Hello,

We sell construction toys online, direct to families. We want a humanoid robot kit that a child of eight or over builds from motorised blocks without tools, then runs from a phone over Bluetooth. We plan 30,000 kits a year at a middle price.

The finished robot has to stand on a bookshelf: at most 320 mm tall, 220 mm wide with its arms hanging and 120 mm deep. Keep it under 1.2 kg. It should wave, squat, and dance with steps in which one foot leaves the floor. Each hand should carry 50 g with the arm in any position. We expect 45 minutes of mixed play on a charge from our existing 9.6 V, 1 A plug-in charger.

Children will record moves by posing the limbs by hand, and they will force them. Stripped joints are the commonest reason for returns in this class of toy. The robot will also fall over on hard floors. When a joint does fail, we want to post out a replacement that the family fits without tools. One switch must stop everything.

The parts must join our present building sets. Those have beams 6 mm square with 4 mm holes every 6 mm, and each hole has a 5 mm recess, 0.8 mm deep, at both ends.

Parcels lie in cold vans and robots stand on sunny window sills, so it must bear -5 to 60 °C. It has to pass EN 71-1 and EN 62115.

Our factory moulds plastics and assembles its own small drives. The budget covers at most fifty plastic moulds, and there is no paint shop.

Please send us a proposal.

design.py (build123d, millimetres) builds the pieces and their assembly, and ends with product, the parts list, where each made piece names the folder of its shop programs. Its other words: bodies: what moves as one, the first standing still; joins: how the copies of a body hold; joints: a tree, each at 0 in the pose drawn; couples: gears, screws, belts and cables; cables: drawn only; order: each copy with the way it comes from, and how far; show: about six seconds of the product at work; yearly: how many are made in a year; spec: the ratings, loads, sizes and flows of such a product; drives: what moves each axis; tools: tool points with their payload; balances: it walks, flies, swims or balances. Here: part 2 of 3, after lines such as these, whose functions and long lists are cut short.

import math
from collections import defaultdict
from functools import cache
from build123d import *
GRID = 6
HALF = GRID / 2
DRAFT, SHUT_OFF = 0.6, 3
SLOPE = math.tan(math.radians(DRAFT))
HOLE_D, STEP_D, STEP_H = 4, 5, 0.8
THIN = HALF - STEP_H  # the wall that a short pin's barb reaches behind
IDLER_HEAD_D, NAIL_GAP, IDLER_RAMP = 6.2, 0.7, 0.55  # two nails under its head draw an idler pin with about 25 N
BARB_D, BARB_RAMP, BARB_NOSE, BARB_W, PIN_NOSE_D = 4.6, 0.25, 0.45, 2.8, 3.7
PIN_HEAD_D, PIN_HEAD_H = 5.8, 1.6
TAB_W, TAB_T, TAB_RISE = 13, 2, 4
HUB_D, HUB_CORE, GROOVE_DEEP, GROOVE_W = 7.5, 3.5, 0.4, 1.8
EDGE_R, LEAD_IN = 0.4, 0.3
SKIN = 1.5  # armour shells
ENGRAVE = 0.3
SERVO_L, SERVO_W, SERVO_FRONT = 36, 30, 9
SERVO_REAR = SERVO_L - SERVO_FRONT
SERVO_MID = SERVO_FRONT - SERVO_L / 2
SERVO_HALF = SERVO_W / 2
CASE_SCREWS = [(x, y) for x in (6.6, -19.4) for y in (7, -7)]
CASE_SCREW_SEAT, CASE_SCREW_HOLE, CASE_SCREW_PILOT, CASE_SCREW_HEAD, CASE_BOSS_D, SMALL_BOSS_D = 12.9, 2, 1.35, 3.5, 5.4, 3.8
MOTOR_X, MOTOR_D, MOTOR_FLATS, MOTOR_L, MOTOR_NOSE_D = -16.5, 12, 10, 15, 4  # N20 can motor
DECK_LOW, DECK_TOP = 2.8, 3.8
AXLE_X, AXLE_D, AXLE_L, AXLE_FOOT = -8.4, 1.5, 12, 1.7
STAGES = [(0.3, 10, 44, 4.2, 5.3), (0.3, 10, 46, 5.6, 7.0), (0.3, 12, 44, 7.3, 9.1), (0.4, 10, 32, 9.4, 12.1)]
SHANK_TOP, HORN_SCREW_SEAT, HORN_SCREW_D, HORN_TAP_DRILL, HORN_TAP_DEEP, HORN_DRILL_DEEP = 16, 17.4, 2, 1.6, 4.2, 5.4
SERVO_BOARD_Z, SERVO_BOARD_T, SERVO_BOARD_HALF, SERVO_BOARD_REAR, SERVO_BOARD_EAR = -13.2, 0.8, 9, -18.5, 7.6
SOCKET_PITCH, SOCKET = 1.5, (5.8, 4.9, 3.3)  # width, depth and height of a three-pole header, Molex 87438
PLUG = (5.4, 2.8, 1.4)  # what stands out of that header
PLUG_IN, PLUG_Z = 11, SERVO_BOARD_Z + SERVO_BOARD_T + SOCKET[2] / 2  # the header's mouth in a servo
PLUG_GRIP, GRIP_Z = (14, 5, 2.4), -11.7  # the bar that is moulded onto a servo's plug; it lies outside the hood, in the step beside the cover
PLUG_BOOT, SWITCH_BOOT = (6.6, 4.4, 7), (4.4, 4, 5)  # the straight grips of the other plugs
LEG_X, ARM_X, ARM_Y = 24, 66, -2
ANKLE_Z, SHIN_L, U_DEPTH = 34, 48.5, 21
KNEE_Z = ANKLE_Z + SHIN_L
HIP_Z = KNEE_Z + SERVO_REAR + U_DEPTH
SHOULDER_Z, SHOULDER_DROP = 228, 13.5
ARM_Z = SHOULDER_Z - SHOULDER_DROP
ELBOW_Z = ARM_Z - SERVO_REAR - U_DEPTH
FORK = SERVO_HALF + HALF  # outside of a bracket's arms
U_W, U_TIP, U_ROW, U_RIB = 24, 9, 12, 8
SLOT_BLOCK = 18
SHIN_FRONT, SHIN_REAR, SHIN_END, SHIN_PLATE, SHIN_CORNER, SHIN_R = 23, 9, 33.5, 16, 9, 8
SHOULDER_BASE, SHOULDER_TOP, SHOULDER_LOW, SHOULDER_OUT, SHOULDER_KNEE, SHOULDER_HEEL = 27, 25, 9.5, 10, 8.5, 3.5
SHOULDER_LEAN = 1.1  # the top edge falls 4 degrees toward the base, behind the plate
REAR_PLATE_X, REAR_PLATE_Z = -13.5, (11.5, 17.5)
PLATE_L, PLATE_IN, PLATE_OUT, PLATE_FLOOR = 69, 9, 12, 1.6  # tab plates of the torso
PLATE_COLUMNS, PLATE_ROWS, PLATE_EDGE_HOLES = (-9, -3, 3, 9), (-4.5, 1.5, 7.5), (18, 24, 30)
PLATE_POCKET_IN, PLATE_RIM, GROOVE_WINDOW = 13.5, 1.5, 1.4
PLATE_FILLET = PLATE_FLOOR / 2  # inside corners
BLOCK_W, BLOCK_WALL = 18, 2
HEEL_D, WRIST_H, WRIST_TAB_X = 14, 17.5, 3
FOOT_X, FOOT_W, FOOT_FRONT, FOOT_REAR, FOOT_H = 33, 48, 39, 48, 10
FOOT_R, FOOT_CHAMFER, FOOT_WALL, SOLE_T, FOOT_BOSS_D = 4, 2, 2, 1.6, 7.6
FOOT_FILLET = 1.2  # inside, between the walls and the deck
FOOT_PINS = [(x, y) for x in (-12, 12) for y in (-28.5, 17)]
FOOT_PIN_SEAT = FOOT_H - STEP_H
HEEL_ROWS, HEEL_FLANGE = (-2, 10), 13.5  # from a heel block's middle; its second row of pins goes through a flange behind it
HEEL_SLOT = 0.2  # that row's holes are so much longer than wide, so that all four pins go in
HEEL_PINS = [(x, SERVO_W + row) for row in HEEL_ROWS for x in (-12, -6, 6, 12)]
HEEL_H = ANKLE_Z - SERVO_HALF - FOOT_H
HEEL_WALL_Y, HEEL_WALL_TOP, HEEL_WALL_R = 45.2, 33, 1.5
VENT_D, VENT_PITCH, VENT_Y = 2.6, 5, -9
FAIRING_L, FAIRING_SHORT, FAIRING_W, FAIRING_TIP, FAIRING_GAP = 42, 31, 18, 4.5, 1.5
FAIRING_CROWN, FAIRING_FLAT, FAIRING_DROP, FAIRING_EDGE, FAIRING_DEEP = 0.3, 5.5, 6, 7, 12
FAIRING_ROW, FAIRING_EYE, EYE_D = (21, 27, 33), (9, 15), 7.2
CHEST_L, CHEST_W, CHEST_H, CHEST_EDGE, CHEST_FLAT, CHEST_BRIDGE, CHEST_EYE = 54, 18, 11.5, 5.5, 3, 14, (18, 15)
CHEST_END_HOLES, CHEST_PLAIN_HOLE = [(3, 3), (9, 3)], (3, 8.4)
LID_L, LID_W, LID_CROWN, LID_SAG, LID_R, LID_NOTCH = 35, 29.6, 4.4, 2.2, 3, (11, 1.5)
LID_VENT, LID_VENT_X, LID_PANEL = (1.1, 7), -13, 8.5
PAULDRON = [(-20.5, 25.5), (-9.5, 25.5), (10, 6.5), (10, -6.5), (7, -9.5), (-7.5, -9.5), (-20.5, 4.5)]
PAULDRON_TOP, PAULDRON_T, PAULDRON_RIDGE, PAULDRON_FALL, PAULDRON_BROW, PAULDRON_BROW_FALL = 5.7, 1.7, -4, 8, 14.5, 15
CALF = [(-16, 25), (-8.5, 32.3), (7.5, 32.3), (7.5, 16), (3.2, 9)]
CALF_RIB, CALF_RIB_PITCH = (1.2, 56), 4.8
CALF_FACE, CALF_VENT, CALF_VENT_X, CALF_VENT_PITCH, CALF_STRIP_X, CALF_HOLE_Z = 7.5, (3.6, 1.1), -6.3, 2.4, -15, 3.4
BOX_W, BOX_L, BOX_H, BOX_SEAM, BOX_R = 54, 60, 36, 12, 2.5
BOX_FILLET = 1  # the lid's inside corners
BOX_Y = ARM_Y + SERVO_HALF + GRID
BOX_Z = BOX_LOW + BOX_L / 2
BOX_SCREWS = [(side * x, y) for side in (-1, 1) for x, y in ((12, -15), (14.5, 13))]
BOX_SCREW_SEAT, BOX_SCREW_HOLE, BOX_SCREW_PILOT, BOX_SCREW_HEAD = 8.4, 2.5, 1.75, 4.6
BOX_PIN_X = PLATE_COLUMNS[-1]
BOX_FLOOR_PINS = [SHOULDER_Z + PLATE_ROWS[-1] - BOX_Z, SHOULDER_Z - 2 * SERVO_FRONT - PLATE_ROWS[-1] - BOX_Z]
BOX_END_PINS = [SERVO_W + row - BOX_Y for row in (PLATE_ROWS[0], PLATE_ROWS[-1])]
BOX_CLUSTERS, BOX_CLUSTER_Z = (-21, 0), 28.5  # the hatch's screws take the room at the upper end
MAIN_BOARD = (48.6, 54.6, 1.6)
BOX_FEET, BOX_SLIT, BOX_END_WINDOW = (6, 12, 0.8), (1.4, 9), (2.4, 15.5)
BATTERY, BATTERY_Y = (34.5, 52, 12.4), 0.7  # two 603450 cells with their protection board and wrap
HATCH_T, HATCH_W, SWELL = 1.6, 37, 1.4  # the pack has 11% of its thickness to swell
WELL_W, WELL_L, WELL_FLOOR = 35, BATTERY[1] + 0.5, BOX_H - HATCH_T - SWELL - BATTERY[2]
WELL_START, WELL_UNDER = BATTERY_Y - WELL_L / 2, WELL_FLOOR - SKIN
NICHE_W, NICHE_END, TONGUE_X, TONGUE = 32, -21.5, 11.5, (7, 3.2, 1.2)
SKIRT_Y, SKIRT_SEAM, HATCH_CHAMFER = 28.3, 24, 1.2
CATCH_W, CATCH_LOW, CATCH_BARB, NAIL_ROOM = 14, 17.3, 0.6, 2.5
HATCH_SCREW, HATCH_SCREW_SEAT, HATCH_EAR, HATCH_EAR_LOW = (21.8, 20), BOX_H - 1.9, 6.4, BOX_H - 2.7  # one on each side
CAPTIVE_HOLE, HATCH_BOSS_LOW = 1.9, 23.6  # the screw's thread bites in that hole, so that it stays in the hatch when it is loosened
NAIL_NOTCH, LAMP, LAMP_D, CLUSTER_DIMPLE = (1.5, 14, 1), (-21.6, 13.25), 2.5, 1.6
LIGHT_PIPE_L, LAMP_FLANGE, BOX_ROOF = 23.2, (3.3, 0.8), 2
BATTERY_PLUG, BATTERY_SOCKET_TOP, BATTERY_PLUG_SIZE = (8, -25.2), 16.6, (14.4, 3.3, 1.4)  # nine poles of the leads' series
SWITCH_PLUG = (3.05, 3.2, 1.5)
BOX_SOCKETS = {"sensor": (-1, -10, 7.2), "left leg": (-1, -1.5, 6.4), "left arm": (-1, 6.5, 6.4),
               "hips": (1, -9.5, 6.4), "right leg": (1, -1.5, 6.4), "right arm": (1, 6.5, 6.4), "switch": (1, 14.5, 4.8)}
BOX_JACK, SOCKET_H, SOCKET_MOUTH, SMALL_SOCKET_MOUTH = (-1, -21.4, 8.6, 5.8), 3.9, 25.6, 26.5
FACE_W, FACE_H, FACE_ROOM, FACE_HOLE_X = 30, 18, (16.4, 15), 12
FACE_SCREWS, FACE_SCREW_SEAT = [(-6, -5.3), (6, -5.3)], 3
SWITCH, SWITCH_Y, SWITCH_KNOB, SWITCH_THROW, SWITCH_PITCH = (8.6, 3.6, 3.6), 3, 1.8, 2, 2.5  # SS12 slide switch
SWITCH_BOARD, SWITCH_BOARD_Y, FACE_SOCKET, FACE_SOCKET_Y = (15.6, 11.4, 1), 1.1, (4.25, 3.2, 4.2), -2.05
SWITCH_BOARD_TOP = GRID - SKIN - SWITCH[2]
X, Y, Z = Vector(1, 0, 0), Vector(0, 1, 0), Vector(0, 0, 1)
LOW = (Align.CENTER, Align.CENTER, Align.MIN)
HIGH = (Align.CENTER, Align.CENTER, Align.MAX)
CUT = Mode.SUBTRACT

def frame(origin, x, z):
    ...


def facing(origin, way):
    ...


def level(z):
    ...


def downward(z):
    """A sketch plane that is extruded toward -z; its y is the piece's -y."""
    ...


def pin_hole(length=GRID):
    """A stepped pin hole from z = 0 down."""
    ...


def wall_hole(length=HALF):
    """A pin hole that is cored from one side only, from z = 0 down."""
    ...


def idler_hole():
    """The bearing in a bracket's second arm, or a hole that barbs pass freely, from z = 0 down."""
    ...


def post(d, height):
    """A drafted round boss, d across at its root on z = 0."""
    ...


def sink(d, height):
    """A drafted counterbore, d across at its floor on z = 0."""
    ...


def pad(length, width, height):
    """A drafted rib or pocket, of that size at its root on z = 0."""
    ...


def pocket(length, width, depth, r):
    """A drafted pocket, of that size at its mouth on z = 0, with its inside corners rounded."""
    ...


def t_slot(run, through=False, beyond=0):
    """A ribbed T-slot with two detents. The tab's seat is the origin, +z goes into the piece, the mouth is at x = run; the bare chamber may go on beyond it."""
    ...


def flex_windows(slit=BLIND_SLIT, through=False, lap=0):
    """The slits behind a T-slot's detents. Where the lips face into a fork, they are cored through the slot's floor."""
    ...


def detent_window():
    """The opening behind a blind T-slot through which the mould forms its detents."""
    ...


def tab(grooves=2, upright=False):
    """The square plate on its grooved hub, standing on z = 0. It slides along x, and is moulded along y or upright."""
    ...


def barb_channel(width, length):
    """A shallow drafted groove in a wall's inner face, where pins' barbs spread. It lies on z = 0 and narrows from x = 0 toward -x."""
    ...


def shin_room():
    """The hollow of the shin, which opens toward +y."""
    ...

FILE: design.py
def make_shin():
    """Two forks on one front wall. The axes are along x at z = +-SHIN_L / 2, the horns on the +x side."""
    edge = [(-SHIN_FRONT, SHIN_PLATE), (-SHIN_CORNER, SHIN_END), (SHIN_REAR - 1, SHIN_END - 0.2), (SHIN_REAR, SHIN_END - 1.2)]
    axes = (SHIN_L / 2, -SHIN_L / 2)
    with BuildPart() as shin:
        with BuildSketch() as section:
            with Locations((0, (SHIN_REAR - SHIN_FRONT) / 2)):
                Rectangle(2 * FORK, SHIN_REAR + SHIN_FRONT)
            fillet(section.vertices().group_by(Axis.Y)[0], SHIN_R)
        extrude(amount=SHIN_END, both=True)
        with BuildSketch(Plane.YZ):
            Polygon(*[(y, -z) for y, z in edge], *edge[::-1], align=None)
        extrude(amount=SERVO_W, both=True, mode=Mode.INTERSECT)
        add(shin_room(), mode=CUT)
        with Locations(*[facing((FORK, -0.5, z), X) for z in axes]):
            Box(SLOT_BLOCK - 1.6, SLOT_BLOCK + 1, HALF, align=LOW)
        with Locations(*[frame((SERVO_HALF, 0, z), Y, X) for z in axes]):
            add(t_slot(SHIN_REAR), mode=CUT)
            add(flex_windows(through=True), mode=CUT)
            add(detent_window(), mode=CUT)
        with Locations(frame((SERVO_HALF, SHIN_REAR, 0), Y, X)):
            add(barb_channel(2 * GRID + STEP_D, SHIN_REAR + HALF), mode=CUT)
        with Locations(facing((0, -SHIN_FRONT, 0), -Y)):
            with GridLocations(GRID, GRID, 3, 3):
                add(pin_hole(HALF), mode=CUT)
        inner = [(y, z + dz) for z in axes for y, dz in ((-GRID, 0), (0, -GRID), (0, GRID))] + [(-GRID, z) for z in (-GRID, 0, GRID)]
        with Locations(*[facing((-FORK, y, z), -X) for y, z in inner], *[facing((FORK, 0, z), X) for z in (-GRID, 0, GRID)]):
            add(wall_hole(), mode=CUT)
        with Locations(*[facing((-FORK, 0, z), -X) for z in axes]):
            add(idler_hole(), mode=CUT)
    return shin.part


def shoulder_room():
    """The hollow of a shoulder bracket, which opens toward +x."""
    floor = GRID - SHOULDER_BASE
    with BuildPart() as room:
        with BuildSketch():
            Polygon((floor, SERVO_HALF + floor * SLOPE), (floor, -SERVO_HALF - floor * SLOPE), (SERVO_W, -SERVO_HALF - SERVO_W * SLOPE), (SERVO_W, SERVO_HALF + SERVO_W * SLOPE), align=None)
        extrude(amount=2 * SHOULDER_TOP, both=True)
    return room.part


@cache
def make_shoulder_bracket_left():
    """The roll axis is y, its horn behind; the pitch horn enters the base from below."""
    back = HALF - SHOULDER_BASE
    with BuildPart() as bracket:
        with BuildSketch(Plane.XZ):
            Polygon((back, SHOULDER_TOP - SHOULDER_LEAN), (back, SHOULDER_HEEL), (-SHOULDER_KNEE, -SHOULDER_LOW), (SHOULDER_OUT - 2, 0.2 - SHOULDER_LOW),
                    (SHOULDER_OUT, 2.2 - SHOULDER_LOW), (SHOULDER_OUT, 6.5), (-SHOULDER_KNEE, SHOULDER_TOP), align=None)
        extrude(amount=FORK, both=True)
        add(shoulder_room(), mode=CUT)
        with Locations(facing((back, 0, SHOULDER_DROP), -X)):
            Box(2 * (SHOULDER_DROP - SHOULDER_HEEL), SLOT_BLOCK - 1, HALF, align=LOW)
        with Locations(frame((0.5, SERVO_HALF + 0.5, 0), X, Y)):
            Box(SLOT_BLOCK + 1, SLOT_BLOCK - 1.6, GRID - 0.5, align=LOW)
        with Locations(frame((-SHOULDER_BASE, 0, SHOULDER_DROP), -Z, X)):
            add(t_slot(SHOULDER_DROP - SHOULDER_HEEL, beyond=HALF), mode=CUT)
            add(flex_windows(), mode=CUT)
        with Locations(frame((0, SERVO_HALF, 0), X, Y)):
            add(t_slot(SHOULDER_OUT), mode=CUT)
            add(flex_windows(through=True), mode=CUT)
            add(detent_window(), mode=CUT)
        with Locations(*[frame((SHOULDER_OUT, -SERVO_HALF, z), X, -Y) for z in (-GRID, GRID)]):
            add(barb_channel(STEP_D, SHOULDER_OUT + HALF), mode=CUT)
        with Locations(frame((SHOULDER_OUT, SERVO_HALF, sum(REAR_PLATE_Z) / 2), X, Y)):
            add(barb_channel(GRID + STEP_D, SHOULDER_OUT - REAR_PLATE_X + HALF), mode=CUT)
        with Locations(*[facing((x, -FORK, z), -Y) for x, z in ((0, -GRID), (0, GRID), (GRID, 0))], *[facing((REAR_PLATE_X, FORK, z), Y) for z in REAR_PLATE_Z]):
            add(wall_hole(), mode=CUT)
        with Locations(facing((0, -FORK, 0), -Y)):
            add(idler_hole(), mode=CUT)
    return bracket.part


def make_shoulder_bracket_right():
    with BuildPart() as bracket:
        add(make_shoulder_bracket_left())
        mirror(about=Plane.YZ, mode=Mode.REPLACE)
    return bracket.part


def make_tab_plate():
    """Two tabs stand on z = 0 and slide along y; the edge holes open toward +y."""
    bar = PLATE_OUT - GRID + STEP_H
    end = PLATE_L / 2 - PLATE_RIM
    with BuildPart() as plate:
        with Locations((0, (PLATE_OUT - PLATE_IN) / 2, 0)):
            Box(PLATE_L, PLATE_OUT + PLATE_IN, GRID, align=HIGH)
        with Locations(*[(x, y, 0) for x in PLATE_COLUMNS for y in PLATE_ROWS]):
            add(pin_hole(), mode=CUT)
        for side in (1, -1):
            with BuildPart(mode=CUT) as room:  # rounded on three sides; along the fourth runs the window for the barbs
                with Locations((side * (PLATE_POCKET_IN + end) / 2, (bar - PLATE_IN + PLATE_RIM) / 2, -GRID)):
                    add(pad(end - PLATE_POCKET_IN, bar + PLATE_IN - PLATE_RIM, GRID - PLATE_FLOOR))
                fillet(room.edges().filter_by(lambda edge: edge.center().Z > 1 - GRID and edge.center().Y < 0), PLATE_FILLET)
            with Locations((side * LEG_X, bar - 1, 0)):
                Box(2 * GRID + STEP_D, 1.8, 2 * HALF, mode=CUT)
            with Locations(frame((side * LEG_X, 0, 0), Y, Z)):
                add(tab(upright=True))
                with Locations((0, 0, -PLATE_FLOOR)):
                    add(post(HUB_CORE, TAB_RISE), mode=CUT)
                with GridLocations(0, HUB_D - 2 * GROOVE_DEEP + GROOVE_WINDOW, 1, 2):
                    Box(GROOVE_W, GROOVE_WINDOW, HALF, align=HIGH, mode=CUT)
            with Locations(*[facing((side * x, PLATE_OUT, -HALF), Y) for x in PLATE_EDGE_HOLES]):
                add(wall_hole(GRID), mode=CUT)
    return plate.part


def make_heel_block():
    """It stands flat on z = 0, is open toward +y, and its tab slides along x."""
    room = HEEL_H - THIN - BLOCK_WALL
    with BuildPart() as block:
        with BuildSketch(Plane.XZ):
            Rectangle(BLOCK_W - 0.1, 2 * HEEL_H)
        extrude(amount=HEEL_D / 2, both=True, taper=DRAFT)
        split(bisect_by=level(THIN))
        with Locations(frame((0, HEEL_D / 2, THIN), X, -Y)):
            add(pad(BLOCK_W - 2 * THIN, 2 * room, HEEL_D - BLOCK_WALL), mode=CUT)
        with BuildSketch():  # the floor, which runs on as the flange
            Polygon(*[(side * (BLOCK_W / 2 - 0.05 - abs(y) * SLOPE), y) for side in (1, -1) for y in (-HEEL_D / 2, 0, HEEL_FLANGE)[::side]], align=None)
        extrude(amount=THIN)
        with Locations(*[facing((x, HEEL_ROWS[0], 0), -Z) for x in (-HALF, HALF)], *[facing((side * BLOCK_W / 2, 0, HEEL_H / 2), side * X) for side in (1, -1)]):
            add(wall_hole(THIN), mode=CUT)
        for width, depth in ((HOLE_D, THIN), (STEP_D, STEP_H)):
            with BuildSketch():
                with Locations(*[(x, HEEL_ROWS[1]) for x in (-HALF, HALF)]):
                    SlotCenterToCenter(HEEL_SLOT, width, rotation=90)
            extrude(amount=depth, mode=CUT)
        with Locations((0, 0, HEEL_H)):
            add(tab())
            add(sink(HUB_CORE, TAB_RISE), mode=CUT)
    return block.part


def make_wrist_block():
    """The fingers are pinned under z = 0; the tab slides along x."""
    palm = GRID - STEP_H
    with BuildPart() as block:
        with BuildSketch(Plane.XZ):
            with Locations((0.5, WRIST_H / 2)):
                Rectangle(BLOCK_W + 3, WRIST_H)
        extrude(amount=BLOCK_W / 2, both=True, taper=DRAFT)
        for side in (1, -1):
            for low, top in ((palm - 0.1, palm + 3.6), (palm + 5.6, WRIST_H - BLOCK_WALL)):
                with Locations(frame((0.5, side * BLOCK_W / 2, (low + top) / 2), X, -side * Y)):
                    add(pad(BLOCK_W, top - low, BLOCK_W / 2), mode=CUT)
        with Locations(facing((0, 0, 0), -Z)):
            with GridLocations(GRID, GRID, 3, 3):
                add(wall_hole(palm), mode=CUT)
        with Locations((WRIST_TAB_X, 0, WRIST_H)):
            add(tab())
            add(sink(HUB_CORE, TAB_RISE), mode=CUT)
    return block.part


def foot_outline(inset=0):
    with BuildSketch() as outline:
        with Locations((0, (FOOT_REAR - FOOT_FRONT) / 2)):
            RectangleRounded(FOOT_W - 2 * inset, FOOT_REAR + FOOT_FRONT - 2 * inset, FOOT_R - inset)
    return outline.sketch


def make_foot():
    ceiling = FOOT_H - FOOT_WALL
    with BuildPart() as foot:
        with BuildSketch():
            add(foot_outline())
        extrude(amount=FOOT_H, taper=DRAFT)
        chamfer(foot.edges().group_by(Axis.Z)[-1], FOOT_CHAMFER)
        with BuildPart(mode=CUT) as room:
            with BuildSketch():
                add(foot_outline(FOOT_WALL))
            extrude(amount=ceiling - 0.5, taper=DRAFT)
            fillet(room.edges().group_by(Axis.Z)[-1], FOOT_FILLET)
        with Locations((0, (HEEL_WALL_Y + FOOT_REAR) / 2 - 0.2, ceiling)):
            add(pad(SERVO_L, FOOT_REAR - HEEL_WALL_Y - 0.2, HEEL_WALL_TOP - ceiling))
        chamfer(foot.edges().group_by(Axis.Z)[-1].filter_by(Axis.Y), 2)
        fillet(foot.edges().filter_by(Axis.X).sort_by_distance((0, HEEL_WALL_Y - 0.5, FOOT_H))[0], HEEL_WALL_R)
        for spots, low in ((FOOT_PINS, FOOT_PIN_SEAT - GRID), (HEEL_PINS, FOOT_H - GRID)):
            with Locations(*[frame((x, y, ceiling), X, -Z) for x, y in spots]):
                add(post(FOOT_BOSS_D, ceiling - low))
        with Locations(*[(x, y, FOOT_H) for x, y in HEEL_PINS]):
            add(pin_hole(), mode=CUT)
        with Locations(*[(x, y, FOOT_PIN_SEAT - GRID) for x, y in FOOT_PINS]):  # clearance holes, so that all four pins find the sole's
            add(sink(STEP_D + 0.1, GRID), mode=CUT)
        with Locations(*[(x, y, FOOT_PIN_SEAT) for x, y in FOOT_PINS]):
            Cylinder(PIN_HEAD_D / 2 + 0.15, HALF, align=LOW, mode=CUT)
        with Locations((0, VENT_Y, FOOT_H)):
            with GridLocations(VENT_PITCH, VENT_PITCH, 5, 6):
                Cylinder(VENT_D / 2, HALF, align=HIGH, mode=CUT)
    return foot.part


def make_sole():
    top = FOOT_PIN_SEAT - GRID
    with BuildPart() as sole:
        with BuildSketch():
            add(foot_outline(FOOT_WALL + 0.5))
        extrude(amount=SOLE_T)
        with Locations(*[(x, y, SOLE_T) for x, y in FOOT_PINS]):
            add(post(FOOT_BOSS_D, top - SOLE_T))
        with Locations(*[(0, y, SOLE_T) for y in (-20, -4, 9, 38)]):
            Box(FOOT_W - 10, 1.3, 2.4, align=LOW)
        with Locations(*[(x, y, top) for x, y in FOOT_PINS]):
            add(pin_hole(HALF), mode=CUT)
    return sole.part


# ---- Armour

def vault(crown, flat, width, edge, length, below=SERVO_W):
    """A solid along x whose top is level as far as y = flat, and then falls in an arc to z = edge at y = width."""
    run, fall = width - flat, crown - edge
    radius = (run * run + fall * fall) / (2 * fall)
    with BuildPart() as solid:
        with BuildSketch(Plane.YZ):
            with BuildLine():
                Polyline((width, edge), (width, -below), (-GRID, -below), (-GRID, crown), (flat, crown))
                RadiusArc((flat, crown), (width, edge), radius)
            make_face()
        extrude(amount=length, both=True)
    return solid.part


def fairing_vault(inset=0):
    return vault(FAIRING_CROWN - inset, FAIRING_FLAT, FAIRING_W + 0.4, -FAIRING_DROP - 0.6 - 1.7 * inset, 2 * FAIRING_L)


@cache
def make_fairing_left():
    """x runs from the square end to the tip, y from the beam outward; the beam's face is z = 0."""
    eye_x, eye_y = FAIRING_EYE
    block = (FAIRING_ROW[1], (GRID - STEP_H) / 2)
    with BuildPart() as fairing:
        add(fairing_vault())
        add(fairing_vault(SKIN), mode=CUT)
        with BuildSketch(level(-FAIRING_EDGE)):
            Polygon((0, FAIRING_GAP), (FAIRING_L, FAIRING_GAP), (FAIRING_L, FAIRING_TIP), (FAIRING_SHORT, FAIRING_W), (0, FAIRING_W), align=None)
        extrude(amount=SERVO_W, mode=Mode.INTERSECT)
        with Locations(frame((*block, FAIRING_CROWN), X, -Z)):
            add(pad(3 * GRID, GRID - STEP_H, GRID + FAIRING_CROWN))
        with BuildPart():
            with Locations(frame((eye_x, eye_y, 0), X, -Z)):
                add(post(EYE_D, FAIRING_DEEP))
            add(fairing_vault(0.3), mode=Mode.INTERSECT)
        with Locations((eye_x, eye_y, GRID - FAIRING_DEEP)):
            add(pin_hole(), mode=CUT)
            add(sink(STEP_D + 0.1, GRID), mode=CUT)
        with Locations(*[facing((x, 0, -HALF), -Y) for x in FAIRING_ROW]):
            add(wall_hole(GRID - STEP_H), mode=CUT)
            with Locations((0, 0, STEP_H - GRID)):  # room for the barbs under the shell
                Cylinder(BARB_D / 2 + 0.05, 1, align=HIGH, mode=CUT)
    return fairing.part


def make_fairing_right():
    with BuildPart() as fairing:
        add(make_fairing_left())
        mirror(about=Plane.XZ, mode=Mode.REPLACE)
    return fairing.part


def chest_vault(inset=0):
    return vault(CHEST_H - inset, CHEST_FLAT, CHEST_W + 0.5, CHEST_EDGE - 0.5 - 1.3 * inset, CHEST_L / 2)


def make_chest_panel():
    """Its back is z = 0, and it meets its twin along y = 0."""
    end = CHEST_L / 2
    with BuildPart() as panel:
        add(chest_vault())
        with BuildSketch(Plane.YZ):
            Polygon((0, 0), (2 * GRID, 0), (CHEST_W, CHEST_EDGE - 2), (CHEST_W, CHEST_H), (0, CHEST_H), align=None)
        extrude(amount=end, both=True, mode=Mode.INTERSECT)
        fillet(panel.edges().filter_by(Plane.YZ), EDGE_R)
        with BuildPart(mode=CUT):
            with Locations((0, CHEST_W, 0)):
                add(pad(CHEST_L - 2 * THIN + 0.1, 2 * (CHEST_W - 2), CHEST_H))
            add(chest_vault(SKIN), mode=Mode.INTERSECT)
        add(pad(CHEST_L - 2 * THIN + 0.1, GRID, CHEST_H - 4.5), mode=CUT)
        with BuildPart():
            with Locations(*[frame((side * CHEST_EYE[0], CHEST_EYE[1], CHEST_H), X, -Z) for side in (1, -1)]):
                add(post(EYE_D + 0.1, CHEST_H))
            add(chest_vault(0.3), mode=Mode.INTERSECT)
        with Locations(*[(side * CHEST_EYE[0], CHEST_EYE[1], GRID) for side in (1, -1)]):
            add(pin_hole(), mode=CUT)
            add(sink(STEP_D + 0.1, GRID), mode=CUT)
        with Locations(*[facing((side * end, y, z), side * X) for side in (1, -1) for y, z in CHEST_END_HOLES]):
            add(wall_hole(THIN - 0.2), mode=CUT)
        with Locations(*[facing((side * end, *CHEST_PLAIN_HOLE), side * X) for side in (1, -1)]):
            Hole(HOLE_D / 2, THIN + 0.2)
        for side in (1, -1):  # the groove between the two panels
            with BuildSketch(Plane.YZ.offset(side * CHEST_BRIDGE / 2)):
                Polygon((0, CHEST_H - 1.6), (1.6, CHEST_H), (0, CHEST_H), align=None)
            extrude(amount=side * (end - THIN - CHEST_BRIDGE / 2), mode=CUT)
    return panel.part


def lid_barrel(inset=0):
    radius = ((LID_W / 2) ** 2 + LID_SAG ** 2) / (2 * LID_SAG)
    with BuildPart() as barrel:
        with Locations(frame((0, 0, LID_CROWN - radius), -Z, X)):
            Cylinder(radius - inset, 4 * LID_L)
    return barrel.part


def make_vented_cover():
    """It lies on a servo's side at z = 0, with its tab under the origin and its notch toward +x."""
    middle = SERVO_FRONT - LID_L / 2 - 0.3
    with BuildPart() as cover:
        with BuildSketch():
            with Locations((middle, 0)):
                RectangleRounded(LID_L, LID_W, LID_R)
            with Locations((middle + LID_L / 2, 0)):
                RectangleRounded(2 * LID_NOTCH[1], LID_NOTCH[0], 1.2, mode=CUT)
            with Locations((LID_VENT_X, 0)):
                with GridLocations(HALF, 0, 3, 1):
                    SlotOverall(LID_VENT[1], LID_VENT[0], rotation=90, mode=CUT)
        extrude(amount=GRID)
        add(lid_barrel(), mode=Mode.INTERSECT)
        add(lid_barrel(SKIN), mode=CUT)
        with BuildPart(mode=CUT):  # the sunk field along each edge
            with BuildSketch():
                with Locations((middle, 0)):
                    for side in (1, -1):
                        Polygon((-10.5, side * LID_PANEL), (10.5, side * LID_PANEL), (14, side * 12), (14, side * LID_W), (-14, side * LID_W), (-14, side * 12), align=None)
            extrude(amount=GRID)
            add(lid_barrel(ENGRAVE), mode=CUT)
        with Locations(frame((0, 0, LID_CROWN - 1.2), X, -Z)):
            add(pad(TAB_W + 0.1, TAB_W + 0.1, LID_CROWN - 1.2))
        with Locations(frame((0, 0, 0), X, -Z)):
            add(tab(upright=True))
        with Locations((0, 0, -TAB_RISE)):
            add(post(HOLE_D, TAB_RISE + LID_CROWN - SKIN), mode=CUT)
    return cover.part


def pauldron_roof(inset=0):
    """The facets of a shoulder plate: level round its holes, falling toward the neck and toward the top edge."""
    top, far = PAULDRON_TOP - inset, 2 * SERVO_W
    with BuildPart() as roof:
        with BuildSketch(Plane.XZ):
            Polygon((-far, -far), (far, -far), (far, top), (PAULDRON_RIDGE, top), (-far, top - (far + PAULDRON_RIDGE) * math.tan(math.radians(PAULDRON_FALL))), align=None)
        extrude(amount=far, both=True)
        with BuildSketch(Plane.YZ):
            Polygon((-far, -far), (far, -far), (far, top - (far - PAULDRON_BROW) * math.tan(math.radians(PAULDRON_BROW_FALL))), (PAULDRON_BROW, top), (-far, top), align=None)
        extrude(amount=far, both=True, mode=Mode.INTERSECT)
    return roof.part


@cache
def pauldron():
    """The faceted shell of a shoulder plate, over a bracket's face at z = 0; the roll axis is the origin."""
    with BuildPart() as plate:
        with BuildSketch() as outline:
            Polygon(*PAULDRON[::-1], align=None)
            fillet(outline.vertices(), 1.5)
        extrude(amount=GRID)
        add(pauldron_roof(), mode=Mode.INTERSECT)
        add(pauldron_roof(PAULDRON_T), mode=CUT)
        with BuildPart(mode=CUT):  # three sunk fields along the edges
            with BuildSketch():
                Polygon((-9.5, 20), (-0.5, 11), (8, 11), (-6.5, 27), (-9.5, 27), align=None)
                Polygon((-22, 5), (-14.5, 5), (-6.5, -3.5), (-6.5, -11), (-22, -11), align=None)
                Polygon((-22, 8.5), (-18.5, 11), (-18.5, 20), (-22, 22), align=None)
            extrude(amount=GRID)
            add(pauldron_roof(ENGRAVE), mode=CUT)
    return plate.part


@cache
def make_shoulder_plate_left():
    with BuildPart() as plate:
        add(pauldron())
        with BuildSketch(downward(GRID)):
            SlotCenterToCenter(2 * GRID, GRID + 0.6, rotation=90)
        extrude(amount=GRID, taper=DRAFT)
        with Locations((0, 0, GRID)):
            with GridLocations(0, GRID, 1, 3):
                add(wall_hole(GRID), mode=CUT)
        Box(2 * GRID, IDLER_HEAD_D + 0.4, PIN_HEAD_H + 0.2, align=LOW, mode=CUT)  # room for the idler pin's head
    return plate.part


def make_shoulder_plate_right():
    with BuildPart() as plate:
        add(make_shoulder_plate_left())
        mirror(about=Plane.YZ, mode=Mode.REPLACE)
    return plate.part


@cache
def make_rear_plate_right():
    with BuildPart() as plate:
        add(pauldron())
        with BuildPart():  # a sunk seat, so that the pins' heads pass under the epaulet
            with BuildSketch(downward(GRID)):
                with Locations((REAR_PLATE_X, -sum(REAR_PLATE_Z) / 2)):
                    SlotCenterToCenter(GRID, PIN_HEAD_D + 2.6, rotation=90)
            extrude(amount=GRID, taper=DRAFT)
            add(pauldron_roof(2 * ENGRAVE), mode=Mode.INTERSECT)
        with BuildSketch(level(HALF)):
            with Locations((REAR_PLATE_X, sum(REAR_PLATE_Z) / 2)):
                SlotCenterToCenter(GRID, PIN_HEAD_D + 0.3, rotation=90)
        extrude(amount=HALF, mode=CUT)
        with Locations(*[(REAR_PLATE_X, z, HALF) for z in REAR_PLATE_Z]):
            add(idler_hole(), mode=CUT)
    return plate.part


def make_rear_plate_left():
    with BuildPart() as plate:
        add(make_rear_plate_right())
        mirror(about=Plane.YZ, mode=Mode.REPLACE)
    return plate.part


def make_calf_panel():
    """Its boss stands on z = 0; y runs along the shin, and -x is the front."""
    inside = CALF_FACE - SKIN
    with BuildPart() as panel:
        with BuildSketch(level(inside)) as outline:
            Polygon(*[(x, -y) for x, y in CALF], *CALF[::-1], align=None)
            fillet(outline.vertices(), 1.2)
            with Locations((CALF_VENT_X, 0)):
                with GridLocations(0, CALF_VENT_PITCH, 1, 6):
                    Rectangle(*CALF_VENT, mode=CUT)
        extrude(amount=SKIN)
        with BuildSketch(level(CALF_FACE)):  # sunk fields at both ends and at the front edge
            with Locations((0.5, 31), (0.5, -31)):
                RectangleRounded(9, 7, 1)
            Polygon((-17, -14), (-10, -8.5), (-10, 8.5), (-17, 14), align=None)
        extrude(amount=-ENGRAVE, mode=CUT)
        with BuildSketch(downward(inside)):
            SlotCenterToCenter(2 * GRID, GRID + 0.3, rotation=90)
        extrude(amount=inside, taper=DRAFT)
        with Locations(frame((0, 0, inside), X, -Z)):  # two ribs back both ends
            with GridLocations(CALF_RIB_PITCH, 0, 2, 1):
                add(pad(*CALF_RIB, inside - HALF - 0.2))
        with Locations((0, 0, GRID)):
            with GridLocations(0, GRID, 1, 3):
                add(pin_hole(), mode=CUT)
                add(sink(STEP_D + 0.1, HALF), mode=CUT)
        with Locations(frame((CALF_STRIP_X + THIN / 2, 0, inside), X, -Z)):
            add(pad(THIN, 3 * GRID + 1, inside))
        with Locations(*[facing((CALF_STRIP_X, y, CALF_HOLE_Z), -X) for y in (-GRID, 0, GRID)]):
            add(wall_hole(THIN), mode=CUT)
    return panel.part


# ---- Control box and switch box

def box_outline(inset=0):
    with BuildSketch() as outline:
        RectangleRounded(BOX_W - 2 * inset, BOX_L - 2 * inset, max(BOX_R - inset, 0.6))
    return outline.sketch


def make_box_base():
    board = BOX_SEAM - MAIN_BOARD[2]
    with BuildPart() as base:
        with BuildSketch(downward(BOX_SEAM)):
            add(box_outline())
        extrude(amount=BOX_SEAM, taper=DRAFT)
        with BuildSketch(downward(BOX_SEAM)):
            add(box_outline(THIN - 0.1))
        extrude(amount=BOX_SEAM - THIN, taper=DRAFT, mode=CUT)
        with Locations((BOX_W / 2, 0, 0), (-BOX_W / 2, 0, 0)):  # each side is relieved between its two feet
            Box(2 * BOX_FEET[0], BOX_L - 2 * BOX_FEET[1], 2 * BOX_FEET[2], mode=CUT)
        with Locations(*[(x, y, THIN) for x, y in BOX_SCREWS]):
            add(post(BOX_SCREW_HEAD + 2.8, board - THIN))
        with Locations(*[(x, y, 0) for x, y in BOX_SCREWS]):
            add(post(BOX_SCREW_HEAD + 0.2, BOX_SCREW_SEAT), mode=CUT)
            Cylinder(BOX_SCREW_HOLE / 2, BOX_SEAM, align=LOW, mode=CUT)
        for x in (-BOX_PIN_X, BOX_PIN_X):
            with Locations(*[facing((x, y, 0), -Z) for y in BOX_FLOOR_PINS], facing((x, -BOX_L / 2, BOX_END_PINS[0]), -Y)):
                add(wall_hole(THIN), mode=CUT)
    return base.part


def box_niche(lap=0):
    """It lies at the well's lower end, and takes the pack's plug and lead; its roof holds the hatch's tongues."""
    start, height = THIN - BOX_L / 2 + 0.1, BOX_H - HATCH_T + 0.05 - WELL_UNDER + lap
    with BuildPart() as niche:
        with BuildSketch(level(WELL_UNDER)):
            with Locations((0, NICHE_END + lap)):
                Rectangle(NICHE_W + 2 * lap, 2 * GRID, align=(Align.CENTER, Align.MAX))
        extrude(amount=height, taper=SHUT_OFF)
        with Locations((0, start - lap + GRID, WELL_UNDER)):
            add(pad(BOX_W, 2 * GRID, height), mode=Mode.INTERSECT)
    return niche.part


def make_box_lid():
    height, ceiling, under = BOX_H - BOX_SEAM, BOX_H - BOX_ROOF, WELL_UNDER
    inner_l, wall = BOX_L - 2 * THIN, THIN - 0.1
    gallery = BOX_W / 2 - THIN + 0.1 - WELL_W / 2 - 2
    with BuildPart() as lid:
        with BuildSketch(level(BOX_SEAM)):
            add(box_outline())
        extrude(amount=height, taper=DRAFT)
        chamfer(lid.edges().group_by(Axis.Z)[-1], 0.5)
        # The board's room, a gallery behind the pin holes of each side, and the battery's well
        with Locations((0, 0, BOX_SEAM)):
            add(pocket(BOX_W - 2 * wall, BOX_L - 2 * wall, under - BOX_SEAM, BOX_FILLET), mode=CUT)
        with Locations((0, 0, under - BOX_FILLET)):
            with GridLocations(WELL_W + 4 + gallery - 0.3, 0, 2, 1):
                add(pocket(gallery, inner_l - 1.4, ceiling - under + BOX_FILLET, BOX_FILLET), mode=CUT)
        with Locations(*[frame((side * HATCH_SCREW[0], HATCH_SCREW[1], ceiling), X, -Z) for side in (1, -1)]):  # bosses for the hatch's screws
            add(post(HATCH_EAR + 2.6, 2.2))
            add(post(HATCH_EAR, ceiling - HATCH_BOSS_LOW))
        with BuildPart(mode=CUT) as well:
            with Locations(frame((0, BATTERY_Y, BOX_H), X, -Z)):
                add(pad(WELL_W + 0.2, WELL_L, BOX_H - WELL_FLOOR))
            fillet(well.edges().group_by(Axis.Z)[0].filter_by(Axis.Y), BOX_FILLET)  # under the pack's round edges
        add(box_niche(), mode=CUT)
        with Locations((0, THIN + 0.1 + HALF - BOX_L / 2, under)):  # the niche's mouth runs through the room's fillet
            Box(NICHE_W, GRID, BOX_FILLET, align=HIGH, mode=CUT)
        # The hatch's rebate runs over the top and down the upper end, to a window for its catch and a finger nail
        with Locations((0, WELL_START + BOX_L / 2, BOX_H)):
            Box(HATCH_W + 0.3, BOX_L, HATCH_T, align=HIGH, mode=CUT)
        with Locations((0, SKIRT_Y - 0.2 + HALF, WELL_FLOOR)):
            Box(HATCH_W + 0.3, GRID, height, align=LOW, mode=CUT)
            Box(CATCH_W + 1, GRID, SKIN, align=HIGH, mode=CUT)
        with Locations((0, BOX_L / 2, under)):
            Box(CATCH_W + 1, GRID + 2 * BOX_FILLET, under - CATCH_LOW + NAIL_ROOM, align=HIGH, mode=CUT)
        with Locations((0, 0, BOX_H)):
            with GridLocations(HATCH_W + 0.3, 0, 2, 1):
                Box(2 * NAIL_NOTCH[0], *NAIL_NOTCH[1:], align=HIGH, mode=CUT)
        with Locations((*LAMP, BOX_H)):
            Hole(LAMP_D / 2 - 0.01, HALF)
        with Locations((0, HATCH_SCREW[1], BOX_H)):  # the seats of the hatch's ears
            Box(2 * HATCH_SCREW[0], HATCH_EAR - 0.7, HATCH_T, align=HIGH, mode=CUT)
        with Locations((0, HATCH_SCREW[1], HATCH_EAR_LOW - 0.1)):
            with GridLocations(2 * HATCH_SCREW[0], 0, 2, 1):
                add(sink(HATCH_EAR + 0.3, HALF), mode=CUT)
                Cylinder(BOX_SCREW_HOLE / 2 + 0.5, 3.6, align=HIGH, mode=CUT)  # a loosened screw swings out through it
                Cylinder(BOX_SCREW_PILOT / 2, 2 * GRID, align=HIGH, mode=CUT)
        with Locations(*[frame((x, y, under), X, -Z) for x, y in BOX_SCREWS]):
            add(post(STEP_D, under - BOX_SEAM))
        with Locations(*[(x, y, BOX_SEAM) for x, y in BOX_SCREWS]):
            Cylinder(BOX_SCREW_PILOT / 2, 7, align=LOW, mode=CUT)
        for side in (1, -1):
            for y in BOX_CLUSTERS:
                with Locations(frame((side * (BOX_W / 2 - 0.2), y, BOX_CLUSTER_Z), Y, side * X)):
                    with GridLocations(GRID, GRID, 2, 2):
                        add(wall_hole(THIN), mode=CUT)
                    Cylinder(CLUSTER_DIMPLE / 2, 2 * STEP_H, mode=CUT)
                with Locations((side * (BOX_W / 2 - 3.6), y, BOX_H)):
                    Box(*BOX_SLIT, 2 * HALF, mode=CUT)
            with Locations((side * (BOX_W / 2 - 3.6), BOX_L / 2, BOX_CLUSTER_Z)):  # a slit and a window on each side of the hatch's skirt
                Box(BOX_SLIT[0], GRID + 1, BOX_SLIT[1], mode=CUT)
            with Locations((side * (BOX_W / 2 - 4.2), BOX_L / 2, BOX_END_WINDOW[1])):
                Box(BOX_END_WINDOW[0], GRID, BOX_END_WINDOW[0], mode=CUT)
        with Locations(*[facing((x, -BOX_L / 2, BOX_END_PINS[1]), -Y) for x in (-BOX_PIN_X, BOX_PIN_X)]):
            add(wall_hole(THIN), mode=CUT)
        for side, y, width, tall in [(*socket, SOCKET_H) for socket in BOX_SOCKETS.values()] + [BOX_JACK]:
            with Locations((side * BOX_W / 2, y, BOX_SEAM)):
                add(pad(GRID, width, tall), mode=CUT)
    return lid.part

def make_hatch():
    """Its tongues go under the lid's lower end first, and then the catch on its skirt snaps under the well's floor. Two captive screws lock it; with those loosened, a nail frees the catch and lifts it."""
    start, inside, face = WELL_START + 0.2, BOX_H - HATCH_T, SKIRT_Y + SKIN
    with BuildPart() as hatch:
        with BuildSketch(Plane.YZ):
            Polygon((start, inside), (SKIRT_Y - (inside - WELL_FLOOR) * SLOPE, inside), (SKIRT_Y, WELL_FLOOR + 0.2), (face, WELL_FLOOR + 0.2), (face, BOX_H - HATCH_CHAMFER), (face - HATCH_CHAMFER, BOX_H), (start, BOX_H), align=None)
        extrude(amount=HATCH_W / 2, both=True)
        with BuildSketch(Plane.YZ):
            tip, hook = SKIRT_Y - 0.2 - CATCH_BARB, WELL_UNDER - 0.05
            Polygon((SKIRT_Y, CATCH_LOW), (face, CATCH_LOW), (face, WELL_FLOOR + 0.2), (SKIRT_Y, WELL_FLOOR + 0.2), (SKIRT_Y, hook), (tip, hook), (tip, hook - 0.3), align=None)
        extrude(amount=CATCH_W / 2, both=True)
        with Locations((0, start, inside)):
            with GridLocations(2 * TONGUE_X, 0, 2, 1):
                Box(*TONGUE, align=HIGH)
        with Locations((0, BATTERY_Y, inside)):  # two ribs over the pack's round edges keep it from sliding
            with GridLocations(WELL_W - 1.4, 0, 2, 1):
                Box(1.2, WELL_L - 0.6, TONGUE[2], align=HIGH)
        with Locations((0, face, SKIRT_SEAM)):
            Box(HATCH_W, 2 * ENGRAVE, 0.5, mode=CUT)
        with Locations((0, HATCH_SCREW[1], BOX_H)):  # an ear on each side holds a screw
            Box(2 * HATCH_SCREW[0], HATCH_EAR - 1, HATCH_T, align=HIGH)
            with GridLocations(2 * HATCH_SCREW[0], 0, 2, 1):
                Cylinder(HATCH_EAR / 2, BOX_H - HATCH_EAR_LOW, align=HIGH)
                Cylinder(CAPTIVE_HOLE / 2, GRID, mode=CUT)
                Cylinder(BOX_SCREW_HEAD / 2, 2 * (BOX_H - HATCH_SCREW_SEAT), mode=CUT)
    return hatch.part


def make_light_pipe():
    """Its face is z = 0. It is pressed in from inside, and is shut in between the lid's roof and the lamps."""
    with BuildPart() as pipe:
        Cylinder(LAMP_D / 2, LIGHT_PIPE_L, align=HIGH)
        chamfer(pipe.edges().filter_by(GeomType.CIRCLE), LEAD_IN)
        with Locations((0, 0, -BOX_ROOF)):
            Cylinder(LAMP_FLANGE[0] / 2, LAMP_FLANGE[1], align=HIGH)
    return pipe.part


def make_main_board():
    with BuildPart() as board:
        with BuildSketch():
            RectangleRounded(*MAIN_BOARD[:2], 1.5)
            with Locations(*BOX_SCREWS):
                Circle(BOX_SCREW_HOLE / 2 + 0.1, mode=CUT)
        extrude(amount=MAIN_BOARD[2])
    return board.part


def make_battery():
    with BuildPart() as pack:
        Box(*BATTERY, align=LOW)
        fillet(pack.edges().filter_by(Axis.Y), 2)
    return pack.part


def plug(width, thickness, length):
    """What stands out of a socket, from z = 0 up; the rib is its key."""
    with BuildPart() as housing:
        Box(width, thickness - 0.3, length, align=LOW)
        with Locations((0, 0.15, 0)):
            Box(width / 3, thickness - 0.3, length, align=LOW)
    return housing.part


def gripped_plug(housing, grip, aside=0):
    """A plug with a grip that is moulded round its crimps and its lead."""
    with BuildPart() as end:
        with Locations((0, aside, housing[2])):
            Box(*grip, align=LOW)
        fillet(end.edges().filter_by(Axis.Z), 1)
        chamfer(end.edges().group_by(Axis.Z)[-1], LEAD_IN)
        add(plug(*housing))
    return end.part


def make_servo_plug():
    return gripped_plug(PLUG, PLUG_GRIP, GRIP_Z - PLUG_Z)


def make_box_plug():
    return gripped_plug(PLUG, PLUG_BOOT)


def make_switch_plug():
    return gripped_plug(SWITCH_PLUG, SWITCH_BOOT)


def make_battery_plug():
    return plug(*BATTERY_PLUG_SIZE)


def switch_shell():
    """Either half of the switch box: the seam is z = 0, the outside z = GRID."""
    with BuildPart() as shell:
        with BuildSketch():
            RectangleRounded(FACE_W, FACE_H, 2.5)
        extrude(amount=GRID, taper=DRAFT)
        add(pad(*FACE_ROOM, GRID - SKIN), mode=CUT)
        with Locations(*[frame((x, y, GRID - SKIN), X, -Z) for x, y in FACE_SCREWS]):
            add(post(CASE_BOSS_D + 0.3, GRID - SKIN))
        with Locations((0, 0, GRID)):
            with GridLocations(2 * FACE_HOLE_X, GRID, 2, 3):
                add(pin_hole(), mode=CUT)
    return shell.part


def make_switch_box_front():
    with BuildPart() as shell:
        add(switch_shell())
        with Locations(*FACE_SCREWS):
            Cylinder(CASE_SCREW_PILOT / 2, GRID - SKIN, align=LOW, mode=CUT)
        with Locations(frame((0, SWITCH_BOARD_Y + 1, GRID - SKIN), X, -Z)):  # two ribs back the board
            with GridLocations(SWITCH[0] + 1.4, 0, 2, 1):
                add(pad(1.2, GRID + 1, GRID - SKIN + SWITCH_BOARD_TOP - SWITCH_BOARD[2] - 0.05))
    return shell.part


def make_switch_box_back():
    with BuildPart() as shell:
        add(switch_shell())
        with Locations((0, SWITCH_Y, GRID - SKIN)):
            Box(SWITCH[0] + 2.7, SWITCH[1] + 2.7, 2, align=HIGH)
            Box(SWITCH[0] + 0.1, SWITCH[1] + 0.1, 2, align=HIGH, mode=CUT)
            Box(SWITCH_KNOB + SWITCH_THROW + 0.6, SWITCH_KNOB + 0.6, GRID, mode=CUT)
        with Locations(*[(x, y, GRID) for x, y in FACE_SCREWS]):
            CounterBoreHole(CASE_SCREW_HOLE / 2, CASE_SCREW_HEAD / 2, GRID - FACE_SCREW_SEAT)
        with Locations((0, FACE_SOCKET_Y, GRID)):
            Box(FACE_SOCKET[0] + 0.6, FACE_SOCKET[1] + 0.6, 2 * SKIN, mode=CUT)
    return shell.part


SWITCH_BOARD_HOLES = [(k * SWITCH_PITCH, SWITCH_Y, 1) for k in (-1, 0, 1)]


def switch_board_outline():
    with BuildSketch() as outline:
        with Locations((0, SWITCH_BOARD_Y)):
            Rectangle(*SWITCH_BOARD[:2])
        with Locations(*FACE_SCREWS):
            Circle(CASE_BOSS_D / 2 + 0.4, mode=CUT)
    return outline.sketch


def make_switch_board():
    with BuildPart() as board:
        with BuildSketch():
            add(switch_board_outline())
            for x, y, d in SWITCH_BOARD_HOLES:
                with Locations((x, y)):
                    Circle(d / 2, mode=CUT)
        extrude(amount=SWITCH_BOARD[2])
    return board.part


def make_switch():
    """Its face is z = 0."""
    with BuildPart() as switch:
        Box(*SWITCH, align=HIGH)
        Box(SWITCH_KNOB + SWITCH_THROW, SWITCH_KNOB + 0.1, 2, align=HIGH, mode=CUT)
        with Locations((0, 0, -SWITCH[2])):
            with GridLocations(SWITCH_PITCH, 0, 3, 1):
                Box(0.6, 0.4, 2.5, align=HIGH)
    return switch.part


def make_switch_knob():
    with BuildPart() as knob:
        with Locations((0, 0, -1.95)):
            Box(SWITCH_KNOB, SWITCH_KNOB, 5.5, align=LOW)
    return knob.part


# ---- The build: where each copy stands, what it is joined to, and the step at which it goes in

places, bodies = defaultdict(list), {"torso": []}
joins, joints, couples, drives, cables = [], [], [], [], []
servos = {}
SIDES = {"left": 1, "right": -1}
# The motor gives 3 mN m an ampere, and the gears 237.5 : 1 at 70%. The stall torque is reached at the driver's limit of 0.8 A, which a pack of 6.8 V still drives;
# the rated one at the 0.4 A that the motor bears for long. A hip roll servo carries 0.22 N m on one leg with the body upright,
# and in the dance, which leans over that leg, 0.2 N m standing, 0.25 N m for a moment and 0.1 N m rms.
STALL_TORQUE, RATED_TORQUE, SERVO_SPEED = 0.39, 0.19, 600
# The armour ends the shoulder's swing, the covers the forward swing of hip and elbow, the shin's wall the pointing of the toes.
# A hip rolls inward only together with the other, and outward only with the arm out of its way; each range stands here by itself
RANGES = {"shoulder pitch": (-95, 95), "shoulder roll": (0, 90), "elbow": (-80, 35), "hip roll": (-10, 45),
          "hip pitch": (-60, 35), "knee": (0, 90), "ankle pitch": (-10, 45), "ankle roll": (-25, 25)}


def xyz(vector):
    return [round(v, 3) + 0 for v in Vector(vector)]


def new(piece, body, at):
    places[piece].append(at)
    name = f"{piece}-{len(places[piece])}"
    bodies.setdefault(body, []).append(name)
    return name


def join(how, piece, *others):
    joins.extend([piece, other, how] for other in others)


class Bench:
    """The steps of one sub-assembly."""

    def __init__(self, name):
        self.name, self.steps = name, []

    def put(self, what, way=None, travel=14, **moves):
        if isinstance(what, Bench):
            self.steps.append({"group": what.name, "steps": what.steps})
            what = "@" + what.name
        step = {"put": what if isinstance(what, list) else [what], **moves}
        self.steps.append(step if way is None else {**step, "from": xyz(way), "travel": travel})
        return what

    def add(self, piece, body, at, way=None, travel=14, **moves):
        return self.put(new(piece, body, at), way, travel, **moves)

    def pins(self, piece, body, spots, way, into, flipped=False):
        """Pins that snap into one piece, with their collars at spots."""
        names = self.put([new(piece, body, facing(spot, -way if flipped else way)) for spot in spots], way, 10)
        for name in names:
            join("snap", name, into)
        return names

    def head_pins(self, piece, body, spots, way, into):
        """Pins that snap into one piece, and hold the one that lies on it under their heads."""
        for spot in spots:
            self.pins(piece, body, [spot], way, into)

    def onto(self, pins, what, way, holder=None):
        """A piece or a sub-assembly snaps onto pins that stand ready."""
        self.put(what, way)
        join("snap", holder or what, *pins)
        return holder or what


class Servo(Bench):
    """One servo, built aside, with its joint and its gear train."""

    def __init__(self, side, axis_name, origin, front, out, parent, child, axis, case_moves=False):
        super().__init__(f"{side} {axis_name} servo")
        joint, at = f"{side} {axis_name}", frame(origin, front, out)
        fixed, output = (child, parent) if case_moves else (parent, child)
        self.at, self.body, self.out = at, fixed, out
        rotor, gears = f"{joint} motor", [f"{joint} gear {k}" for k in (1, 2, 3)]
        axle, motor_at = at * Pos(AXLE_X, 0, 0), at * Pos(MOTOR_X, 0, 0)

        self.case = self.add("Servo case", fixed, at)
        join("press", self.case, self.add("Spindle bush", fixed, at * Pos(0, 0, DECK_TOP), out, 8), self.add("Gear pin", fixed, axle * Pos(0, 0, AXLE_FOOT), out, 10))
        motor, shaft = self.put([new("Motor", fixed, motor_at), new("Motor shaft", rotor, motor_at)], -out, 22)
        pot, _ = self.put([new("Potentiometer", fixed, at), new("Potentiometer rotor", output, at)], -out, 22)
        board = self.add("Servo board", fixed, at * Pos(0, 0, SERVO_BOARD_Z), -out, 6)
        self.bottom = self.add("Servo bottom", fixed, at, -out, 8)
        # Gears and bushes get a synthetic grease with PTFE, which spares the case; the potentiometer is set to mid travel, where the spindle's flat finds it,
        # and a pin through the idler's hole backs it while the flat is pushed in
        train = [shaft, self.add("First gear", gears[0], axle, out, 11), self.add("Second gear", gears[1], at, out, 11),
                 self.add("Third gear", gears[2], axle, out, 11), self.add("Output gear", output, at, out, 17)]
        lid = Bench(f"{joint} top cover")
        top = lid.add("Servo top", fixed, at)
        join("press", lid.add("Output bush", fixed, at, -out, 6), top)
        self.put(lid, out, 10)
        self.put([new("Case screw", fixed, at * Pos(x, y, CASE_SCREW_SEAT)) for x, y in CASE_SCREWS], out, 29)
        self.horn = self.add("Horn", output, at, out, 6)
        self.add("Horn screw", output, at * Pos(0, 0, HORN_SCREW_SEAT), out, 8)
        join("solder", board, motor, pot)

        joints.append({"name": joint, "type": "hinge", "on": parent, "moves": child, "at": xyz(origin), "axis": xyz(axis), "range": list(RANGES[axis_name])})
        drives.append({"joint": joint, "by": [motor, shaft], "rated": RATED_TORQUE, "peak": STALL_TORQUE, "speed": SERVO_SPEED, "brake": False})
        turning = [rotor, *gears, joint]
        for k, centre in enumerate((motor_at, axle, at, axle)):
            joints.append({"name": turning[k], "type": "hinge", "on": fixed, "moves": turning[k], "at": xyz((centre * Pos(0, 0, STAGES[k][3])).position), "axis": xyz(-axis if case_moves else axis)})
        for k in (3, 2, 1, 0):
            couples.append({"follows": turning[k], "drive": turning[k + 1], "ratio": -STAGES[k][2] / STAGES[k][1], "between": train[k:k + 2]})
        servos[joint] = self

    def idler(self, bench):
        """The pin opposite the horn, on which a bracket's second arm turns."""
        join("snap", bench.add("Idler pin", self.body, facing((self.at * Pos(0, 0, -FORK)).position, -self.out), -self.out, 7), self.bottom)

    def plug(self, bench, way):
        """The end of a lead goes into the socket that faces that way."""
        bench.add("Servo plug", self.body, frame((self.at * Pos(SERVO_MID, 0, PLUG_Z)).position + way * PLUG_IN, self.out.cross(way), way), way, 4.5)

    def cover(self, bench, seat, mouth, face):
        join("snap", bench.add("Vented cover", self.body, frame(seat, mouth, face), mouth, 40), self.case)


def fairing_pair(name, body, origin, along, out, spine):
    """Two fairings pinned to each other through a beam; origin lies on the beam's face, at their square ends."""
    bench, across, centre = Bench(name), out.cross(along), Vector(origin) - out * HALF
    crossed = spine != "Beam 7"
    first = bench.add("Fairing left", body, frame(Vector(origin) + across * HALF, along, out))
    pins = bench.pins("Long pin", body, [centre + across * HALF + along * x for x in (FAIRING_ROW[crossed], FAIRING_ROW[2])], -across, first)
    spine_at = frame(centre + along * (FAIRING_ROW[0] - GRID), along, out) if crossed else frame(centre + along * HALF, along, across)
    bench.spine = bench.add(spine, body, spine_at, -across)
    second = bench.onto(pins, new("Fairing right", body, frame(Vector(origin) - across * HALF, along, out)), -across)
    bench.eyes = [(fairing, Vector(origin) + along * FAIRING_EYE[0] + across * side * (HALF + FAIRING_EYE[1]) - out * FAIRING_DEEP) for fairing, side in ((first, 1), (second, -1))]
    return bench


def build_foot(side, s):
    body, bench = f"{side} foot", Bench(f"{side} foot")
    roll = Servo(side, "ankle roll", (s * LEG_X, SERVO_W, ANKLE_Z), -s * X, -Y, f"{side} ankle", body, -s * Y, case_moves=True)
    base, middle = Bench(f"{side} foot plate"), Vector(s * FOOT_X, 0, 0)
    foot = base.add("Foot", body, Pos(middle))
    sole = base.add("Sole", body, Pos(middle), -Z)
    base.head_pins("Red head pin", body, [middle + (x, y, FOOT_PIN_SEAT) for x, y in FOOT_PINS], Z, sole)
    pins = base.pins("Short pin", body, [middle + (x, y, FOOT_H) for x, y in HEEL_PINS], Z, foot)
    bench.put(roll)
    for way in (-1, 1):
        block = bench.add("Heel block", body, Pos(middle + (way * BLOCK_W / 2, SERVO_W, FOOT_H)), way * X, 20)
        join("snap", block, roll.case, *[pin for pin, (x, _) in zip(pins, HEEL_PINS) if x * way > 0])
    bench.put(base, -Z, 30)
    return bench, roll


def build_leg(side, s):
    bench, x, out = Bench(f"{side} leg"), s * LEG_X, s * X
    hip_body, thigh, shin_body, ankle_body = (f"{side} {link}" for link in ("hip", "thigh", "shin", "ankle"))
    hip = bench.hip = Servo(side, "hip pitch", (x, 0, HIP_Z), -Z, out, hip_body, thigh, -X)
    knee = Servo(side, "knee", (x, 0, KNEE_Z), -Z, out, thigh, shin_body, X)
    ankle = Servo(side, "ankle pitch", (x, 0, ANKLE_Z), -Z, out, shin_body, ankle_body, -X, case_moves=True)
    for servo, way in ((hip, -Y), (hip, Y), (ankle, -Y)):
        servo.plug(servo, way)
    bench.put(hip)
    hip.cover(bench, (x, -SERVO_HALF, HIP_Z), -Z, -Y)
    fork = bench.add("U-bracket", thigh, frame((x, 0, HIP_Z), out, Z), Y, 30)
    hip.idler(bench)
    bench.put(knee, -out, 40)
    join("snap", fork, hip.horn, knee.case)
    knee.plug(bench, -Y)
    middle = Vector(x, 0, ANKLE_Z + SHIN_L / 2)
    shin = bench.add("Shin", shin_body, frame(middle, out, s * Z), -Y, 30)
    bench.put(ankle, Y, 30)
    join("snap", shin, knee.horn, ankle.horn)
    knee.idler(bench)
    ankle.idler(bench)
    foot, roll = build_foot(side, s)
    bench.put(foot, -Z, 32)
    join("snap", ankle.case, roll.horn)
    for servo, way in ((knee, Y), (ankle, Y), (roll, Z)):
        servo.plug(bench, way)
    roll.cover(bench, (s * (FOOT_X + SERVO_FRONT), SERVO_W, ANKLE_Z + SERVO_HALF), out, Z)
    # Calf panel, and the knee guard on its post
    pins = bench.pins("Short pin", shin_body, [middle + out * FORK + Z * z for z in (-GRID, GRID)], out, shin, flipped=True)
    bench.onto(pins, new("Calf panel", shin_body, frame(middle + out * FORK, Y, out)), out)
    post_face = middle - Y * (SHIN_FRONT + GRID)
    post_beam = bench.add("Grey beam 5", shin_body, frame(post_face + Y * HALF, Z, Y), -Y)
    bench.head_pins("Red head pin", shin_body, [post_face, post_face + Z * GRID], -Y, shin)
    pins = bench.pins("Pin", shin_body, [post_face + Z * GRID * k for k in (3, 4)], -Y, post_beam)
    guard = fairing_pair(f"{side} knee guard", shin_body, post_face - Y * GRID + Z * HALF, Z, -Y, "Cross beam")
    bench.onto(pins, guard, -Y, guard.spine)
    return bench


def build_forearm(side, s):
    body, out = f"{side} forearm", s * X
    bench = Bench(body)
    elbow = Servo(side, "elbow", (s * ARM_X, ARM_Y, ELBOW_Z), Z, out, f"{side} upper arm", body, -X, case_moves=True)
    palm, hand = Vector(s * (ARM_X - WRIST_TAB_X), ARM_Y, ELBOW_Z - SERVO_REAR - WRIST_H), Bench(f"{side} hand")
    wrist = hand.add("Wrist block", body, frame(palm, out, Z))
    for piece, y, way in (("L-beam", -GRID, 1), ("L-beam", GRID, 1), ("Short L-beam", 0, -1)):
        pins = hand.pins("Pin", body, [palm + Y * y, palm + Y * y + out * way * GRID], -Z, wrist)
        hand.onto(pins, new(piece, body, frame(palm + Y * y + out * way * 2 * GRID - Z * HALF, -way * out, Z)), -Z)
    bench.put(elbow)
    bench.put(hand, out, 36)
    join("snap", wrist, elbow.case)
    elbow.cover(bench, (s * ARM_X, ARM_Y - SERVO_HALF, ELBOW_Z), Z, -Y)
    return bench, elbow


def build_arm(side, s):
    bench, out, centre = Bench(f"{side} arm"), s * X, Vector(s * ARM_X, ARM_Y, ARM_Z)
    shoulder, upper = f"{side} shoulder", f"{side} upper arm"
    roll = Servo(side, "shoulder roll", centre, Z, Y, shoulder, upper, -s * Y, case_moves=True)
    bench.put(roll)
    roll.plug(bench, out)
    roll.cover(bench, centre + out * SERVO_HALF, Z, out)
    bracket = bench.bracket = bench.add(f"Shoulder bracket {side}", shoulder, Pos(centre), -out, 30)
    join("snap", bracket, roll.horn)
    roll.idler(bench)
    bench.add(f"Shoulder plate {side}", shoulder, frame(centre - Y * FORK, X, -Y), -Y)
    bench.head_pins("Head pin", shoulder, [centre - Y * (FORK + GRID) + Z * z for z in (-GRID, GRID)], -Y, bracket)
    bench.add(f"Rear plate {side}", shoulder, frame(centre + Y * FORK, -X, Y), Y)
    for z in REAR_PLATE_Z:
        bench.pins("Short head pin", shoulder, [centre + (s * REAR_PLATE_X, FORK + HALF, z)], Y, bracket)
    axis = Vector(s * ARM_X, ARM_Y, ELBOW_Z)
    fork = bench.add("U-bracket", upper, frame(axis, out, -Z), Y, 36)
    forearm, elbow = build_forearm(side, s)
    bench.put(forearm, -Y, 32)
    join("snap", fork, roll.case, elbow.horn)
    elbow.idler(bench)
    elbow.plug(bench, Y)
    # The forearm guard hangs from the elbow's bracket
    face = axis + out * (FORK + GRID)
    spacer = bench.add("Grey beam 3", upper, frame(face - out * HALF + Z * U_ROW - Y * GRID, Y, X), out)
    bench.head_pins("Head pin", upper, [face + Z * U_ROW + Y * y for y in (-GRID, GRID)], out, fork)
    peg = bench.pins("Pin", upper, [face + Z * U_ROW], out, spacer)
    guard = Bench(f"{side} forearm guard")
    link = guard.add("Grey beam 4", upper, frame(face - out * HALF - Z * 2 * GRID, -Z, X))
    pins = guard.pins("Pin", upper, [face - Z * GRID * k for k in (2, 3, 4, 5)], out, link)
    strap = guard.onto(pins[:2], new("Beam 7", upper, frame(face + out * HALF + Z * 3 * GRID, -Z, X)), out)
    shield = fairing_pair(f"{side} forearm shield", upper, face + out * GRID - Z * U_TIP, -Z, out, "White cross beam")
    guard.onto(pins[2:], shield, out, shield.spine)
    bench.onto(peg, guard, out, strap)
    bench.head_pins("Head pin", upper, [face + out * GRID], out, fork)
    return bench


BOX_AT = frame((0, BOX_Y, BOX_Z), -X, Y)
FACE_Y, FACE_Z = ARM_Y + HALF, 273
NECK_ROWS = (ARM_Y, ARM_Y + GRID)
FACE_BACK = frame((0, FACE_Y, FACE_Z), -X, Y)
FACE_SOCKET_AT = (FACE_BACK * Pos(0, FACE_SOCKET_Y, SWITCH_BOARD_TOP + FACE_SOCKET[2] + 0.1)).position


def box_socket(name):
    """The mouth of a socket of the control box, and the way it faces."""
    side, y, _ = BOX_SOCKETS[name]
    mouth = SMALL_SOCKET_MOUTH if name == "switch" else SOCKET_MOUTH
    return (BOX_AT * Pos(side * (mouth + 0.1), y, BOX_SEAM + SOCKET[2] / 2)).position, -side * X
